Hand-over after the visit to a builder of small-hole EDM drilling machines

They want a keyless drill chuck that holds the brass or copper tube electrode and turns with the spindle. Operators change tubes many times a shift with wet hands, and the keys and spanners for their present holders get lost. They expect to take 3,000 a year.

- One chuck for all tubes from 0.1 to 3.0 mm. The tube is fed right through into a rubber seal above the chuck, so water runs only inside the tube, at up to 70 bar.
- Two fingers, about 0.3 Nm, must hold a 3 mm tube against that pressure. No tools.
- Somebody will tighten it on a solid test pin with a full hand, 3 Nm. It must survive that.
- The spindle turns clockwise seen from above. Drag on the tube must not loosen the grip.
- It hangs on the customer's hollow adapter, a male Jacobs JT0 taper: 6.35 mm at the mouth, 5.80 mm at 11.11 mm deep.
- It carries 30 A from the adapter to the tube.
- Run-out at most 0.2 mm, on a 3 mm pin, 40 mm below the nose.
- The splash guard leaves 28 mm of diameter and 55 mm of length in any setting. The light drilling head allows 130 g.
- Splash water and fine spark sludge all day. The customer will clean it and replace worn parts.

Our aim is a making cost under 45 euros. It goes to our precision turning and grinding shop, which has no money for dies or moulds on this job, and one fitter at a bench to put the chucks together.

**Design reasoning**

**What the fingers must do**

The hardest demand is the grip. Water at 70 bar can push a 3 mm tube out with 7 N/mm² × 7.07 mm² = 49 N. With a friction of 0.10 between steel and wet brass, three gripping faces need at least 165 N each, from 0.3 Nm at the fingers. The opposite case is 3 Nm on a solid pin, ten times as much, which sizes the steel.

A collet with a nut centres well, but each collet covers only a small part of 0.1 to 3.0 mm and the nut wants a spanner. I take three jaws that slide down a cone.

The usual way to drive such jaws is a ring nut round threads on their backs. At a mean radius of 8 mm and 1 mm pitch, greased, thread friction and lead act like a 1.1 mm arm and the nut's thrust face adds 0.8 mm. So 300 Nmm gives 160 N of thrust, and after the cone's friction about 100 N a jaw. The tube slips.

A small central screw does better. On M7 x 1 the arm is 3.18 mm × tan(2.9° + 6.6°) = 0.53 mm, which gives 570 N. That only helps if the thrust bearing takes little of the torque. A plain washer at 7 mm radius would add 0.7 mm of arm, cut the thrust to about 240 N and leave at best 45 N of hold, before any allowance for other losses, under the 49 N needed. So the thrust runs on balls. On a 21 degree cone, each jaw then gets 190 N / tan(21° + 5.7°), less its friction on the screw, about 360 N. I count on 200 N, which holds 60 N.

The layout follows. The body sits on the taper and carries a collar for one hand. A shell turns on the body's journal, and a hood with the inner cone is screwed to the shell. Turning the hood turns shell, jaw guide, jaws and screw together. The screw runs out of the body and pushes the jaws down the cone. The thread is left-hand, so drag on a clockwise tool runs the screw outward and tightens the grip. The lead angle of 2.9 degrees is well under the friction angle of 6.6, so the setting stays without a latch.

**Cone angle against length, width and weight**

The jaws need 4.5 mm of travel at 21 degrees a side. Each millimetre of travel costs two of length, one for the jaws and one for the screw's tail. At 10 degrees the travel is 9.8 mm and the chuck about 58 mm long, over the limit. At 30 degrees the same thrust gives each jaw about 245 N where 21 degrees gives 360. With the same allowance for losses I could count on 136 N, which holds 41 N and not the 49 needed. The open jaws would also measure 22.6 mm across their backs, so the hood would grow to about 27.5 mm, take nearly all the room and add weight. At 21 degrees the hood is 23.5 mm and the collar 24 mm.

**Jaws that close on 0.1 mm and open without springs**

Each jaw has a 120 degree vee edge with a land 0.09 mm wide. Empty, the jaws meet round 0.05 mm; on a 0.1 mm tube their flanks are still 0.04 mm apart, so the force goes into the tube. The back has a 5 mm radius, smaller than the cone's 5.2 mm at its mouth, so it bears on its middle and not on its corners.

Springs to open the jaws would sit in sludge. Instead each jaw has a T-foot in a radial slot of the screw's head, which pulls it back, and a rib 4 mm wide that rides up a sloping track in the guide. Play costs some opening: 3.5 mm nominal becomes about 3.15 mm.

The jaws are O1 tool steel, milled from flat bar, hardened through and ground three at a time. A set stays together, because equal depth is what centres the tube.

**The screw and the ball row**

The 3 mm tube wants a 3.2 mm passage. The screw's neck behind the head is 5.6 mm, leaving 16.6 mm². At 3 Nm the thrust is 5.7 kN, so the neck bears 340 MPa, or 380 with the torsion. That asks for 42CrMo4 at 52 HRC. With the jaws open seven turns are engaged, about 75 mm² of flank, and bear 75 MPa.

A 51100-series thrust bearing with a 12 mm bore is 26 mm across, and the shell's 2.7 mm wall round it would make 31 mm, too wide for the space. I run 18 loose 2.5 mm balls between ground corner radii on body and shell; a nineteenth does not fit. ISO 76 rates the row at about 6.0 kN.

**Keeping the tube on the axis**

Only ground faces stand between taper and tube: taper, journal and race on the body; race, bore, pilot and shoulder on the shell; register, rear face and cone in the hood. Each piece has its set ground in one holding. The hood's M21 x 0.75 thread only clamps. Opening turns the hood in the loosening direction, so it is tightened to 20 Nm. That clamps with about 8 kN, above the 5.7 kN of the jaws.

**What the shop makes**

At 3,000 a year and 45 euros I cut everything from bar. A die or mould would have to be paid back over few pieces, and the working faces would still need grinding. Body, shell, hood and guide are turned from 16MnCr5 and case-hardened where they rub or roll. The body's nut and the threads of shell and hood stay tough. Grinding asks for reliefs behind the ground shoulders, and the guide's slots are open at both ends so a disc wheel can run through. The collar sees little more than fingers and one screw, so it is plain C45. Its knurl and the hood's are rolled.

Balls, a 2 x 4 mm spring pin and an M3 x 6 cone point screw are bought.

Collar, shell, hood and guide are blackened. Body, screw and jaws stay bare, since the current passes through them.

**One fitter, nose up**

The shell stands with its thread up. The balls go onto its floor in grease, and the body is lowered in, journal first. The guide with its pin, the screw and the three jaws are put together on the bench, then lowered in and drawn down by turning the body. The hood goes on and is tightened. The collar slides on from the taper end, and its screw finds a dimple in the body.

**Check against the brief**

- Tubes 0.1 to 3.0 mm: met in size; the jaws open to about 3.15 mm with all play taken up and close to 0.05 mm; the passage is 3.2 mm. Reliable grip below 0.3 mm is to be tested, as is crushing of thin walls.
- Hold at 0.3 Nm: 60 N against 49 N by calculation; to be tested wet.
- No tools for tube changes: met.
- 3 Nm: to be tested. The ball row is the tight spot, 5.7 kN against 6.0, and that at a thread friction of 0.10. At 0.08 the thrust is 6.6 kN, too much for the row. So the friction of the greased thread must be measured before release, and if it is lower than 0.10 the row needs larger balls. I estimate 380 MPa in the hood and 450 MPa on the jaws' seats.
- Clockwise drag: met, it tightens.
- JT0 taper: met in size. The water's 49 N also pulls the chuck off the adapter, so the hold of a seat pushed on by hand is to be tested.
- 30 A: to be tested. The current crosses a greased thread, so the grease must be a graphite one.
- Run-out 0.2 mm: to be tested. Tilted within the journal's 0.02 mm of play, the shell would put the pin 0.02 / 7.5 × 74 = 0.20 mm off the axis, a run-out of 0.4 mm; I rely on the loaded ball row to hold the shell square. That has still to be worked out; if the row can't do it, the journal's play must come down below 0.01 mm.
- Space: met, 24 mm diameter against 28 and 47 mm at the longest, jaws closed, against 55.
- Mass: met, 110 g against 130.
- Water and sludge: open. There is no seal at the nose, so the hood must come off for washing and greasing, which takes one strap wrench on the hood and another on the shell after 20 Nm, and black oxide rusts unless it is dried and oiled after each shift. The customer has yet to be asked whether he will do that; if not, the chuck needs a nose seal and rustproof steel or plating. Worn jaws are replaced as a set.
- 45 euros: not costed; machine times, hardening, bought parts and fitting must be added up first. Bar stock throughout, a plain collar and loose balls serve it.

design.py (build123d, millimetres) builds the pieces and their assembly, and ends with product, the parts list, where each made piece names the folder of its shop programs. Its other words: bodies: what moves as one, the first standing still; joins: how the copies of a body hold; joints: a tree, each at 0 in the pose drawn; stops: copies that meet at the end of a range; loops: pins that close a linkage; couples: gears, screws, belts and cables; order: each copy with the way it comes from, and how far; show: about six seconds of the product at work; stands: false if it is held, hung or bolted down; mounted: what a wall, door or bench holds; along: threaded on before the wire is fixed; part_of: the larger machine; yearly: how many are made in a year; spec: the ratings, loads, sizes and flows of such a product.

FILE: design.py
"""Keyless chuck for EDM drilling, 0.1 to 3 mm."""
from math import cos, pi, radians, sin, tan

from build123d import *


# Grip
CONE = 21  # degrees a side: hood, guide and the jaws' backs
SLOPE = tan(radians(CONE))
JAWS = 3
JAW_ANGLES = [360 / JAWS * k for k in range(JAWS)]
SHUT_D = 0.05  # the empty jaws meet round half the finest electrode, which sets the land on their edges
STROKE = 4.5  # 3.8 for the range, the rest for squeeze and for lost motion in opening
OPEN_R = SHUT_D / 2 + STROKE * SLOPE  # the open jaws pass 3.5, and 3.15 with all play taken up
FIT, JOURNAL_FIT, REGISTER_FIT = 0.04, 0.02, 0.01  # play of the ground fits, off the shaft
FOOT_PLAY, SHELL_PLAY, GUIDE_PLAY = 0.1, 0.15, 0.2  # end play
EDGE, FINE_EDGE = 0.3, 0.15  # chamfers
RELIEF_W, RELIEF_DEPTH = 1.5, 0.2  # run-out for wheel and threading tool

# Jaw
JAW_TIP, JAW_OUT = 3.5, 3  # depth at the tip, stand-out when shut
BACK_R, RIB_W, RIB_T = 5, 4, 0.9
FLUTE_W, FLUTE_DEPTH = 1, 0.25  # relief under the rib, as wide as an end mill
BLADE_L, FOOT_L, FOOT_H, JAW_NECK = 10.5, 4.5, 1.3, 1.5  # the blade's shoulders are pushed, the T-foot only pulled

# Hood: black, its nose ground bright
HOOD_D, HOOD_H, NOSE_D, NOSE_H, MOUTH_D = 23.5, 23.5, 16, 10.5, 10.4
NOSE_EDGE, HOOD_EDGE = 0.4, 0.5
HOOD_THREAD, HOOD_PITCH, HOOD_THREAD_L = 21, 0.75, 6  # M21 x 0.75 with the ISO profile, tightened to 20 Nm
REGISTER_D, HOOD_RELIEF_D = 19.6, 21.2  # the register is ground with the cone and centres it on the shell's pilot

# Diamond knurls DIN 82 RGE, rolled
HOOD_KNURL, COLLAR_KNURL = 1.2, 1  # pitch of the wheels
KNURL_DEPTH, KNURL_ROOT = 0.3, 0.1
KNURL_HELIX, KNURL_FLANK = 30, 41  # degrees

# Shell
BAND_D, BAND_H, SHOULDER_H, NECK_D = 22.5, 7.5, 1.8, 19.5
SPIGOT_H, SPIGOT_RELIEF_D = 10, 19.9
NOTCH_W, NOTCH_H = 2.3, 5.5  # for the drive pin

# Collar
COLLAR_D, COLLAR_BORE, COLLAR_H, COLLAR_EDGE = 24, 11.5, 5, 0.5
SET_D, SET_ANGLE = 3, 240
SET_PITCH, SET_L, SET_TIP, SET_KEY, SET_SOCKET = 0.5, 6, 0.6, 1.5, 2  # ISO 4027 M3 x 6, cone point

# Body
LENGTH, PROUD = 44, 0.5
TAPER_D, TAPER_SMALL, TAPER_L = 6.35, 5.8, 11.11  # Jacobs taper JT0
TAPER_DEPTH, JOURNAL_D, SEAT_RELIEF_W = 11.5, 12, 1
FLANGE_D, FLANGE_H, BOSS_D, BOSS_H, ROOT_R = 16.6, 2.5, 10, 7.5, 0.6
NUT_L, CHAMBER_D = 9, 7.4  # tap, screw and the taper's wheel run out into the chamber behind the nut
DIMPLE_D = 2.4  # 90 degree seat of the set screw's point

# Thrust bearing: loose balls between two ground corner radii, 6 kN static
BALL_D, BALLS, RACE_R, CONTACT = 2.5, 18, 1.3, 70  # contact angle in degrees
BALL_OFF_WALL = RACE_R - (RACE_R - BALL_D / 2) * cos(radians(CONTACT))
BALL_OFF_FLOOR = RACE_R - (RACE_R - BALL_D / 2) * sin(radians(CONTACT))

# Lead screw: lapped to its nut and greased; its lead of 2.9 degrees locks even so
SCREW_D, SCREW_PITCH, STEM_L = 7, 1, 13.5  # ISO M7 x 1, left hand
SCREW_RELIEF_D, SCREW_RELIEF_W, SCREW_RELIEF_R = 5.6, 2, 0.5
PASSAGE_D, HEAD_H = 3.2, 6
T_NECK, T_LIP, T_ROOM_W, T_ROOM_H, T_ROOM_R = 1.7, 1.8, 4.7, 1.6, 0.75  # T-slots
LIP_BORE, FUNNEL_D, FUNNEL_ANGLE = 4.2, 3.9, 60  # lead-in for the electrode, in their floor

# Jaw guide
GUIDE_Z, GUIDE_BORE, GUIDE_NOSE_BORE, GUIDE_NOSE_H = 3.5, 11, 5, 3.5
SLOT_W, SLOT_L, SLOT_DEPTH, SLOT_R = 3.2, 24, 5.5, 0.5  # along and square to the cone, open at both ends
TRACK_W, TRACK_DEPTH = 4.2, RIB_T + FOOT_PLAY / 2  # for the jaws' ribs
PIN_D, PIN_L, PIN_WALL, PIN_SLIT, PIN_ANGLE = 2, 4, 0.4, 0.3, 180 / JAWS  # ISO 8752, as fitted
PIN_OUT = 1.3  # its stand-out, set by a stop on the punch

# Heights above the nose, with the jaws open
JAW_Z = STROKE - JAW_OUT
SCREW_Z = JAW_Z + BLADE_L
BODY_Z = SCREW_Z + HEAD_H
BALL_Z = BODY_Z + BOSS_H + FLANGE_H + BALL_OFF_FLOOR
SHELL_Z = HOOD_H - SPIGOT_H
THREAD_Z = HOOD_H - HOOD_THREAD_L
HOOD_RELIEF_Z = THREAD_Z - RELIEF_W
PIN_Z = SHELL_Z + NOTCH_H - PIN_D / 2 - GUIDE_PLAY - EDGE
COLLAR_Z = LENGTH - PROUD - COLLAR_H
SET_Z = COLLAR_Z + COLLAR_H / 2

# Sizes that follow
BLADE_W, JAW_L = SLOT_W - FIT, BLADE_L + T_LIP + FOOT_PLAY + FOOT_H
JAW_HEEL = JAW_TIP + BLADE_L * SLOPE
BODY_H, RACE_H, STEP_H = LENGTH - BODY_Z, BOSS_H + FLANGE_H, COLLAR_Z - BODY_Z
SHAFT_D, SEAT_D, HEAD_D = JOURNAL_D - JOURNAL_FIT, COLLAR_BORE - FIT, GUIDE_BORE - FIT
DIMPLE_R = (SEAT_D - DIMPLE_D) / 2  # at its apex
SHELL_BORE = SHAFT_D + 4 * BALL_OFF_WALL  # 17.1, ground to suit the balls
GUIDE_D = SHELL_BORE - FIT
PILOT_D, PILOT_H = REGISTER_D - REGISTER_FIT, HOOD_RELIEF_Z - SHELL_Z
SHELL_H, SHELL_DEPTH = COLLAR_Z - SHELL_PLAY - SHELL_Z, BALL_Z + BALL_OFF_FLOOR - SHELL_Z
GUIDE_H = BODY_Z + BOSS_H - GUIDE_PLAY - GUIDE_Z
NOSE_SLOPE = (HOOD_D - NOSE_D) / 2 / NOSE_H


def cone_r(z):
    """Radius of the hood's inner cone at a height above the nose."""
    return OPEN_R + JAW_TIP + (z - JAW_Z) * SLOPE


def cone_z(d):
    """Height above the nose at which that cone has a diameter."""
    return (d / 2 - cone_r(0)) / SLOPE


def taper_r(depth):
    return (TAPER_D - (TAPER_D - TAPER_SMALL) * depth / TAPER_L) / 2


def slant(r):
    """The plane square to a cone's side at radius r on z = 0: z runs up the slope, x points outward."""
    return Plane((r, 0, 0), x_dir=(1, 0, -SLOPE), z_dir=(SLOPE, 0, 1))


def rim(part, d, z):
    """The round edge of that diameter at that height."""
    return [e for e in part.edges().filter_by(GeomType.CIRCLE) if abs(e.radius - d / 2) + abs(e.arc_center.Z - z) < 0.01]


def knurl(d, pitch, start, end):
    """A roll that reaches past both z = 0 and end, with staggered rows of diamonds from start on."""
    teeth = round(pi * d * cos(radians(KNURL_HELIX)) / pitch)
    rise, sunk = pi * d / teeth / tan(radians(KNURL_HELIX)), KNURL_ROOT / 4
    with BuildPart() as diamond:  # where a left-hand and a right-hand ridge cross
        for hand, mode in (1, Mode.ADD), (-1, Mode.INTERSECT):
            with BuildSketch(Plane.XY.rotated((hand * KNURL_HELIX, 0, 0))), Locations((d / 2 - KNURL_DEPTH - sunk, 0)):
                Trapezoid(rise * sin(radians(KNURL_HELIX)) - KNURL_ROOT + sunk, KNURL_DEPTH + sunk / 2, 90 - KNURL_FLANK,
                          rotation=-90, align=(Align.CENTER, Align.MIN))
            extrude(amount=rise, both=True, mode=mode)
    rows = range(int(2 * start / rise), int(2 * end / rise) + 2)
    with BuildPart() as roll:
        with Locations((0, 0, end / 2)):
            Cylinder(d / 2 - KNURL_DEPTH, end + 3 * rise)
        with Locations(*[Pos(0, 0, k * rise / 2) * Rot(0, 0, 180 * (k + 1) / teeth) for k in rows]), PolarLocations(0, teeth):
            add(diamond.part, clean=False)
    return roll.part


def make_hood():
    with BuildPart() as hood:
        with BuildSketch(Plane.XZ):
            Polygon((MOUTH_D / 2, 0), (NOSE_D / 2 - NOSE_EDGE * (1 - NOSE_SLOPE), 0), (NOSE_D / 2 + NOSE_EDGE * NOSE_SLOPE, NOSE_EDGE),
                    (HOOD_D / 2, NOSE_H), (HOOD_D / 2, HOOD_H), (HOOD_THREAD / 2, HOOD_H), (HOOD_THREAD / 2, THREAD_Z),
                    (HOOD_RELIEF_D / 2, THREAD_Z), (HOOD_RELIEF_D / 2, HOOD_RELIEF_Z),
                    (REGISTER_D / 2, HOOD_RELIEF_Z), (REGISTER_D / 2, cone_z(REGISTER_D)), (MOUTH_D / 2, cone_z(MOUTH_D)), align=None)
        revolve(axis=Axis.Z)
        chamfer(rim(hood, MOUTH_D, 0), NOSE_EDGE)
        chamfer(rim(hood, HOOD_D, HOOD_H), HOOD_EDGE)
        add(knurl(HOOD_D, HOOD_KNURL, NOSE_H - KNURL_DEPTH / NOSE_SLOPE, HOOD_H), clean=False, mode=Mode.INTERSECT)
    return hood.part


def make_shell():
    band_top, thread_z, relief_z = SPIGOT_H + BAND_H, PILOT_H + RELIEF_W, SPIGOT_H - RELIEF_W
    with BuildPart() as shell:
        with BuildSketch(Plane.XZ):
            Polygon((0, 0), (PILOT_D / 2, 0), (PILOT_D / 2, PILOT_H), (PILOT_D / 2 - RELIEF_DEPTH, PILOT_H),
                    (PILOT_D / 2 - RELIEF_DEPTH, thread_z), (HOOD_THREAD / 2, thread_z), (HOOD_THREAD / 2, relief_z),
                    (SPIGOT_RELIEF_D / 2, relief_z), (SPIGOT_RELIEF_D / 2, SPIGOT_H), (BAND_D / 2, SPIGOT_H), (BAND_D / 2, band_top),
                    (NECK_D / 2, band_top + SHOULDER_H), (NECK_D / 2, SHELL_H), (0, SHELL_H), align=None)
        revolve(axis=Axis.Z)
        with Locations(Plane.YX):
            CounterBoreHole(JOURNAL_D / 2, SHELL_BORE / 2, SHELL_DEPTH)
        fillet(rim(shell, SHELL_BORE, SHELL_DEPTH), RACE_R)  # ball race
        chamfer(rim(shell, HOOD_THREAD, thread_z), HOOD_EDGE)
        chamfer(rim(shell, BAND_D, SPIGOT_H), FINE_EDGE)
        chamfer(rim(shell, PILOT_D, 0) + rim(shell, NECK_D, SHELL_H) + rim(shell, SHELL_BORE, 0) + rim(shell, JOURNAL_D, SHELL_H), EDGE)
        with BuildSketch():  # notch for the drive pin
            Rectangle(BAND_D, NOTCH_W, align=(Align.MIN, Align.CENTER))
        extrude(amount=NOTCH_H, mode=Mode.SUBTRACT)
    return shell.part


def make_collar():
    with BuildPart() as collar:
        with BuildSketch():
            Circle(COLLAR_D / 2)
        extrude(amount=COLLAR_H)
        Hole(COLLAR_BORE / 2)
        chamfer(rim(collar, COLLAR_D, 0), COLLAR_EDGE)
        chamfer(rim(collar, COLLAR_D, COLLAR_H) + rim(collar, COLLAR_BORE, COLLAR_H), EDGE)
        with Locations(Plane.YZ.offset(COLLAR_D / 2)), Locations((0, COLLAR_H / 2)):
            Hole(SET_D / 2, COLLAR_D / 2)
        add(knurl(COLLAR_D, COLLAR_KNURL, 0, COLLAR_H), clean=False, mode=Mode.INTERSECT)
    return collar.part


def make_body():
    taper_end, seat_z = BODY_H - TAPER_DEPTH, STEP_H + SEAT_RELIEF_W
    with BuildPart() as body:
        with BuildSketch(Plane.XZ):
            Polygon((SCREW_D / 2, 0), (BOSS_D / 2, 0), (BOSS_D / 2, BOSS_H), (FLANGE_D / 2, BOSS_H), (FLANGE_D / 2, RACE_H),
                    (SHAFT_D / 2, RACE_H), (SHAFT_D / 2, STEP_H), (SEAT_D / 2 - RELIEF_DEPTH, STEP_H), (SEAT_D / 2 - RELIEF_DEPTH, seat_z),
                    (SEAT_D / 2, seat_z), (SEAT_D / 2, BODY_H), (taper_r(0), BODY_H), (taper_r(TAPER_DEPTH), taper_end),
                    (CHAMBER_D / 2, taper_end), (CHAMBER_D / 2, NUT_L), (SCREW_D / 2, NUT_L), align=None)
        revolve(axis=Axis.Z)
        chamfer(rim(body, BOSS_D, 0) + rim(body, FLANGE_D, BOSS_H) + rim(body, FLANGE_D, RACE_H), EDGE)
        chamfer(rim(body, SEAT_D, BODY_H) + rim(body, TAPER_D, BODY_H), FINE_EDGE)
        fillet(rim(body, SHAFT_D, RACE_H), RACE_R)  # ball race
        fillet(rim(body, BOSS_D, BOSS_H), ROOT_R)
        with Locations(Plane.YZ.offset(DIMPLE_R)), Locations((0, SET_Z - BODY_Z)):  # seat of the set screw
            Cone(0, DIMPLE_D, DIMPLE_D, align=(Align.CENTER, Align.CENTER, Align.MIN), mode=Mode.SUBTRACT)
    return body.part


def make_lead_screw():
    relief_z = HEAD_H + SCREW_RELIEF_W
    with BuildPart() as screw:
        with BuildSketch(Plane.XZ):
            Polygon((0, 0), (HEAD_D / 2, 0), (HEAD_D / 2, HEAD_H), (SCREW_RELIEF_D / 2, HEAD_H), (SCREW_RELIEF_D / 2, relief_z),
                    (SCREW_D / 2, relief_z), (SCREW_D / 2, HEAD_H + STEM_L), (0, HEAD_H + STEM_L), align=None)
        revolve(axis=Axis.Z)
        with Locations(Plane.YX):
            CounterBoreHole(PASSAGE_D / 2, LIP_BORE / 2, T_LIP + T_ROOM_H)
        chamfer(rim(screw, HEAD_D, 0) + rim(screw, HEAD_D, HEAD_H) + rim(screw, PASSAGE_D, HEAD_H + STEM_L), EDGE)
        chamfer(rim(screw, SCREW_D, HEAD_H + STEM_L), (SCREW_D - SCREW_RELIEF_D) / 2)
        fillet(rim(screw, SCREW_RELIEF_D, HEAD_H) + rim(screw, SCREW_RELIEF_D, relief_z), SCREW_RELIEF_R)
        with BuildSketch(*[Plane.YZ.rotated((0, 0, a)) for a in JAW_ANGLES]):  # T-slots for the jaws' feet
            Rectangle(T_NECK, 2 * T_LIP)
            with Locations((0, T_LIP + T_ROOM_H / 2)):
                RectangleRounded(T_ROOM_W, T_ROOM_H, T_ROOM_R)
        extrude(amount=HEAD_D, mode=Mode.SUBTRACT)
        with Locations(Plane.YX.offset(-T_LIP - T_ROOM_H)):  # lead-in for the electrode
            CounterSinkHole(PASSAGE_D / 2, FUNNEL_D / 2, HEAD_H, FUNNEL_ANGLE)
    return screw.part


def make_jaw_guide():
    nose_r = cone_r(GUIDE_Z)
    with BuildPart() as guide:
        with BuildSketch(Plane.XZ):
            Polygon((0, 0), (nose_r, 0), (GUIDE_D / 2, cone_z(GUIDE_D) - GUIDE_Z), (GUIDE_D / 2, GUIDE_H), (0, GUIDE_H), align=None)
        revolve(axis=Axis.Z)
        with Locations((0, 0, GUIDE_H)):
            CounterBoreHole(GUIDE_NOSE_BORE / 2, GUIDE_BORE / 2, GUIDE_H - GUIDE_NOSE_H)
        with BuildSketch(Plane.XY.offset(GUIDE_NOSE_H)):  # relief at the bottom of the bore
            Circle(GUIDE_BORE / 2 + RELIEF_DEPTH)
        extrude(amount=RELIEF_W, mode=Mode.SUBTRACT)
        chamfer(rim(guide, GUIDE_D, GUIDE_H) + rim(guide, GUIDE_BORE, GUIDE_H), EDGE)
        with BuildSketch(*[Plane(Rot(0, 0, a) * slant(nose_r).location) for a in JAW_ANGLES]):  # for each jaw's blade and ribs
            RectangleRounded(2 * SLOT_DEPTH, SLOT_W, SLOT_R)
            Rectangle(2 * TRACK_DEPTH, TRACK_W)
        extrude(amount=SLOT_L, both=True, mode=Mode.SUBTRACT)
        with Locations(Rot(0, 0, PIN_ANGLE) * Pos(GUIDE_D / 2, 0, PIN_Z - GUIDE_Z) * Rot(0, 90, 0)):
            Hole(PIN_D / 2, GUIDE_D / 2)
    return guide.part


def make_jaw():
    """The gripping edge lies along z, the back toward +x."""
    with BuildPart() as jaw:
        with BuildSketch(Plane.XZ):
            Polygon((0, 0), (JAW_TIP, 0), (JAW_HEEL, BLADE_L), (FOOT_L, JAW_L), (0, JAW_L), align=None)
        extrude(amount=RIB_W / 2, both=True)
        with BuildSketch(slant(JAW_TIP)):  # section along the slope
            with Locations((-BACK_R, 0)):
                Circle(BACK_R)
            with Locations((-RIB_T, 0)):
                Rectangle(2 * BACK_R, 2 * BACK_R, align=(Align.MAX, Align.CENTER), mode=Mode.SUBTRACT)
                Rectangle(FLUTE_W, BLADE_W - 2 * FLUTE_DEPTH, align=(Align.MAX, Align.CENTER))
            with Locations((-RIB_T - FLUTE_W, 0)):
                Rectangle(JAW_L, BLADE_W, align=(Align.MAX, Align.CENTER))
        extrude(amount=2 * JAW_L, both=True, mode=Mode.INTERSECT)
        with BuildSketch():  # 120 degree vee with its land
            with Locations((-SHUT_D / 2, 0)):
                Triangle(a=4 * JAW_L, B=90 - 180 / JAWS, C=90 - 180 / JAWS, align=(Align.CENTER, Align.MAX), rotation=90)
        extrude(amount=JAW_L, mode=Mode.INTERSECT)
        with BuildSketch(Plane.XY.offset(BLADE_L)):  # neck of the T-foot
            Rectangle(2 * JAW_L, 2 * RIB_W)
            Rectangle(2 * JAW_L, JAW_NECK, mode=Mode.SUBTRACT)
        extrude(amount=JAW_L - FOOT_H - BLADE_L, mode=Mode.SUBTRACT)
    return jaw.part


def make_drive_pin():
    with BuildPart() as pin:
        with BuildSketch():
            Circle(PIN_D / 2)
            Circle(PIN_D / 2 - PIN_WALL, mode=Mode.SUBTRACT)
            Rectangle(PIN_D, PIN_SLIT, align=(Align.MIN, Align.CENTER), mode=Mode.SUBTRACT)
        extrude(amount=PIN_L)
    return pin.part


def make_set_screw():
    with BuildPart() as screw:
        Cylinder(SET_D / 2, SET_L, align=(Align.CENTER, Align.CENTER, Align.MAX))
        chamfer(rim(screw, SET_D, -SET_L), (SET_D - SET_TIP) / 2)
        with BuildSketch():
            RegularPolygon(SET_KEY / 2, 6, major_radius=False)
        extrude(amount=-SET_SOCKET, mode=Mode.SUBTRACT)
    return screw.part


def make_ball():
    with BuildPart() as ball:
        Sphere(BALL_D / 2)
    return ball.part


if __name__ == "__main__":
    jaw, ball = make_jaw(), make_ball()
    to_set, to_pin, radial = Rot(0, 0, SET_ANGLE), Rot(0, 0, PIN_ANGLE), Rot(0, 90, 0)
    assembly = Compound(children=[
        to_set * Pos(0, 0, BODY_Z) * make_body(),  # Body-1
        to_set * Pos(0, 0, COLLAR_Z) * make_collar(),  # Collar-1
        to_set * Pos(DIMPLE_R + SET_TIP / 2 + SET_L, 0, SET_Z) * radial * make_set_screw(),  # Set screw-1
        to_pin * Pos(0, 0, SHELL_Z) * make_shell(),  # Shell-1
        Location() * make_hood(),  # Hood-1
        Pos(0, 0, GUIDE_Z) * make_jaw_guide(),  # Jaw guide-1
        to_pin * Pos(GUIDE_D / 2 + PIN_OUT - PIN_L, 0, PIN_Z) * radial * make_drive_pin(),  # Drive pin-1
        Pos(0, 0, SCREW_Z) * make_lead_screw(),  # Lead screw-1
        *[Rot(0, 0, a) * Pos(OPEN_R, 0, JAW_Z) * jaw for a in JAW_ANGLES],  # Jaw
        *[Pos(0, 0, BALL_Z) * place * ball for place in PolarLocations(SHAFT_D / 2 + BALL_OFF_WALL, BALLS)],  # Ball
    ])


def way(angle, r=1, z=0):
    """A point or direction, by its angle about the chuck's axis."""
    return [r * cos(radians(angle)), r * sin(radians(angle)), z]


def thread(male, d, pitch, z0, z1):
    return [{"male": male, "d": d, "pitch": pitch, "from": [0, 0, z0], "to": [0, 0, z1]}]


SHUT = 360 * STROKE / SCREW_PITCH  # degrees of the hood
UP, DOWN = [0, 0, 1], [0, 0, -1]
balls = [f"Ball-{k + 1}" for k in range(BALLS)]
jaws = list(enumerate(JAW_ANGLES, 1))
CASE_STEEL = "case-hardening steel 16MnCr5"

product = {
    "name": "Keyless chuck for EDM drilling",
    "yearly": 3000,
    "part_of": "small-hole EDM drilling machine",
    "stands": False,
    "mounted": ["Body-1"],
    "pieces": {
        "Body": {"folder": "body", "material": CASE_STEEL, "finish": "steel",
                 "threads": thread(False, SCREW_D, SCREW_PITCH, 0, NUT_L)},  # left hand
        "Collar": {"folder": "collar", "material": "steel C45", "finish": "blackened steel"},
        "Shell": {"folder": "shell", "material": CASE_STEEL, "finish": "blackened steel",  # the ground bores are bright
                  "threads": thread(True, HOOD_THREAD, HOOD_PITCH, PILOT_H + RELIEF_W, SPIGOT_H - RELIEF_W)},
        "Hood": {"folder": "hood", "material": CASE_STEEL, "finish": "blackened steel",  # the ground nose and cone are bright
                 "threads": thread(False, HOOD_THREAD, HOOD_PITCH, THREAD_Z, HOOD_H)},
        "Jaw guide": {"folder": "jaw_guide", "material": CASE_STEEL, "finish": "blackened steel"},  # bright where ground
        "Lead screw": {"folder": "lead_screw", "material": "alloy steel 42CrMo4", "finish": "steel",
                       "threads": thread(True, SCREW_D, SCREW_PITCH, HEAD_H + SCREW_RELIEF_W, HEAD_H + STEM_L)},  # left hand
        "Jaw": {"folder": "jaw", "material": "tool steel O1", "finish": "steel"},
        "Ball": {"bought": f"BALL {BALL_D}"},
        "Set screw": {"bought": f"cone point set screw ISO 4027 M{SET_D} x {SET_L}", "material": "alloy steel 42CrMo4", "finish": "blackened steel",
                      "threads": thread(True, SET_D, SET_PITCH, 0, (SET_D - SET_TIP) / 2 - SET_L)},
        "Drive pin": {"bought": f"spring pin ISO 8752 {PIN_D} x {PIN_L}", "material": "spring steel", "finish": "blackened steel"},
    },
    "bodies": {
        "body": ["Body-1", "Collar-1", "Set screw-1"],
        # The balls roll round at about half the sleeve's speed, and the guide floats by its end play and the notch's
        "sleeve": ["Shell-1", "Hood-1", "Jaw guide-1", "Drive pin-1", *balls],
        "screw": ["Lead screw-1"],
        **{f"jaw {k}": [f"Jaw-{k}"] for k, a in jaws},
    },
    "joins": [["Drive pin-1", "Jaw guide-1", "press"]],
    "joints": [
        {"name": "close", "type": "hinge", "on": "body", "moves": "sleeve", "at": [0, 0, BALL_Z], "axis": UP, "range": [0, SHUT]},
        {"name": "feed", "type": "slide", "on": "sleeve", "moves": "screw", "at": [0, 0, SCREW_Z], "axis": DOWN, "range": [0, STROKE]},
        *[{"name": f"grip {k}", "type": "slide", "on": "screw", "moves": f"jaw {k}", "at": way(a, HEAD_D / 3, JAW_Z + JAW_L),
           "axis": way(a, -1), "range": [0, STROKE * SLOPE]} for k, a in jaws],
    ],
    "couples": [{"follows": "feed", "drive": "close", "ratio": SCREW_PITCH / 360, "left": True, "between": ["Lead screw-1", "Body-1"]}],
    # No pin: each jaw's back slides on the hood's cone in closing, and its ribs on the guide's track in opening
    "loops": [{"type": "slot", "between": ["sleeve", f"jaw {k}"], "at": way(a, cone_r(GUIDE_Z + GUIDE_NOSE_H) - RIB_T / 2, GUIDE_Z + GUIDE_NOSE_H),
               "axis": way(a + 90), "along": way(a, sin(radians(CONE)), cos(radians(CONE)))} for k, a in jaws],
    "stops": [{"joint": "feed", "at": 0, "between": ["Lead screw-1", "Body-1"]},
              {"joint": "feed", "at": STROKE, "between": ["Jaw-1", "Jaw-2"]}],
    # It is built nose up, with balls and lead screw in waterproof grease; lead screw, hood and set screw are screwed in along these ways
    "order": [
        {"put": ["Shell-1"]},
        *[{"put": [name], "from": DOWN, "travel": 22} for name in balls],
        {"put": ["Body-1"], "from": DOWN, "travel": 32},
        {"group": "core", "steps": [
            {"put": ["Jaw guide-1"]},
            {"put": ["Drive pin-1"], "from": way(PIN_ANGLE), "travel": 6},
            {"put": ["Lead screw-1"], "from": UP, "travel": 16},
            *[{"put": [f"Jaw-{k}"], "from": way(a), "travel": 12} for k, a in jaws]]},
        {"put": ["@core"], "from": DOWN, "travel": 20},
        {"put": ["Hood-1"], "from": DOWN, "travel": 26},
        {"put": ["Collar-1"], "from": UP, "travel": 10},
        {"put": ["Set screw-1"], "from": way(SET_ANGLE), "travel": 10},
    ],
    "show": [{"move": {"close": SHUT}, "seconds": 3}, {"move": {"close": 0}, "seconds": 3}],
    "spec": {
        "size": [COLLAR_D, COLLAR_D, LENGTH],
        "grams": 110,
        "mates": [["Body-1", "JT0 chuck"]],
        "work": [{"drive": "close", "by": "hand", "out": "grip 1", "travel": round(STROKE * SLOPE, 1), "newtons": 200}],  # two fingers, 0.3 Nm
        "loads": [{"joint": "close", "newton_metres": 3}],  # a hand's full force
    },
}
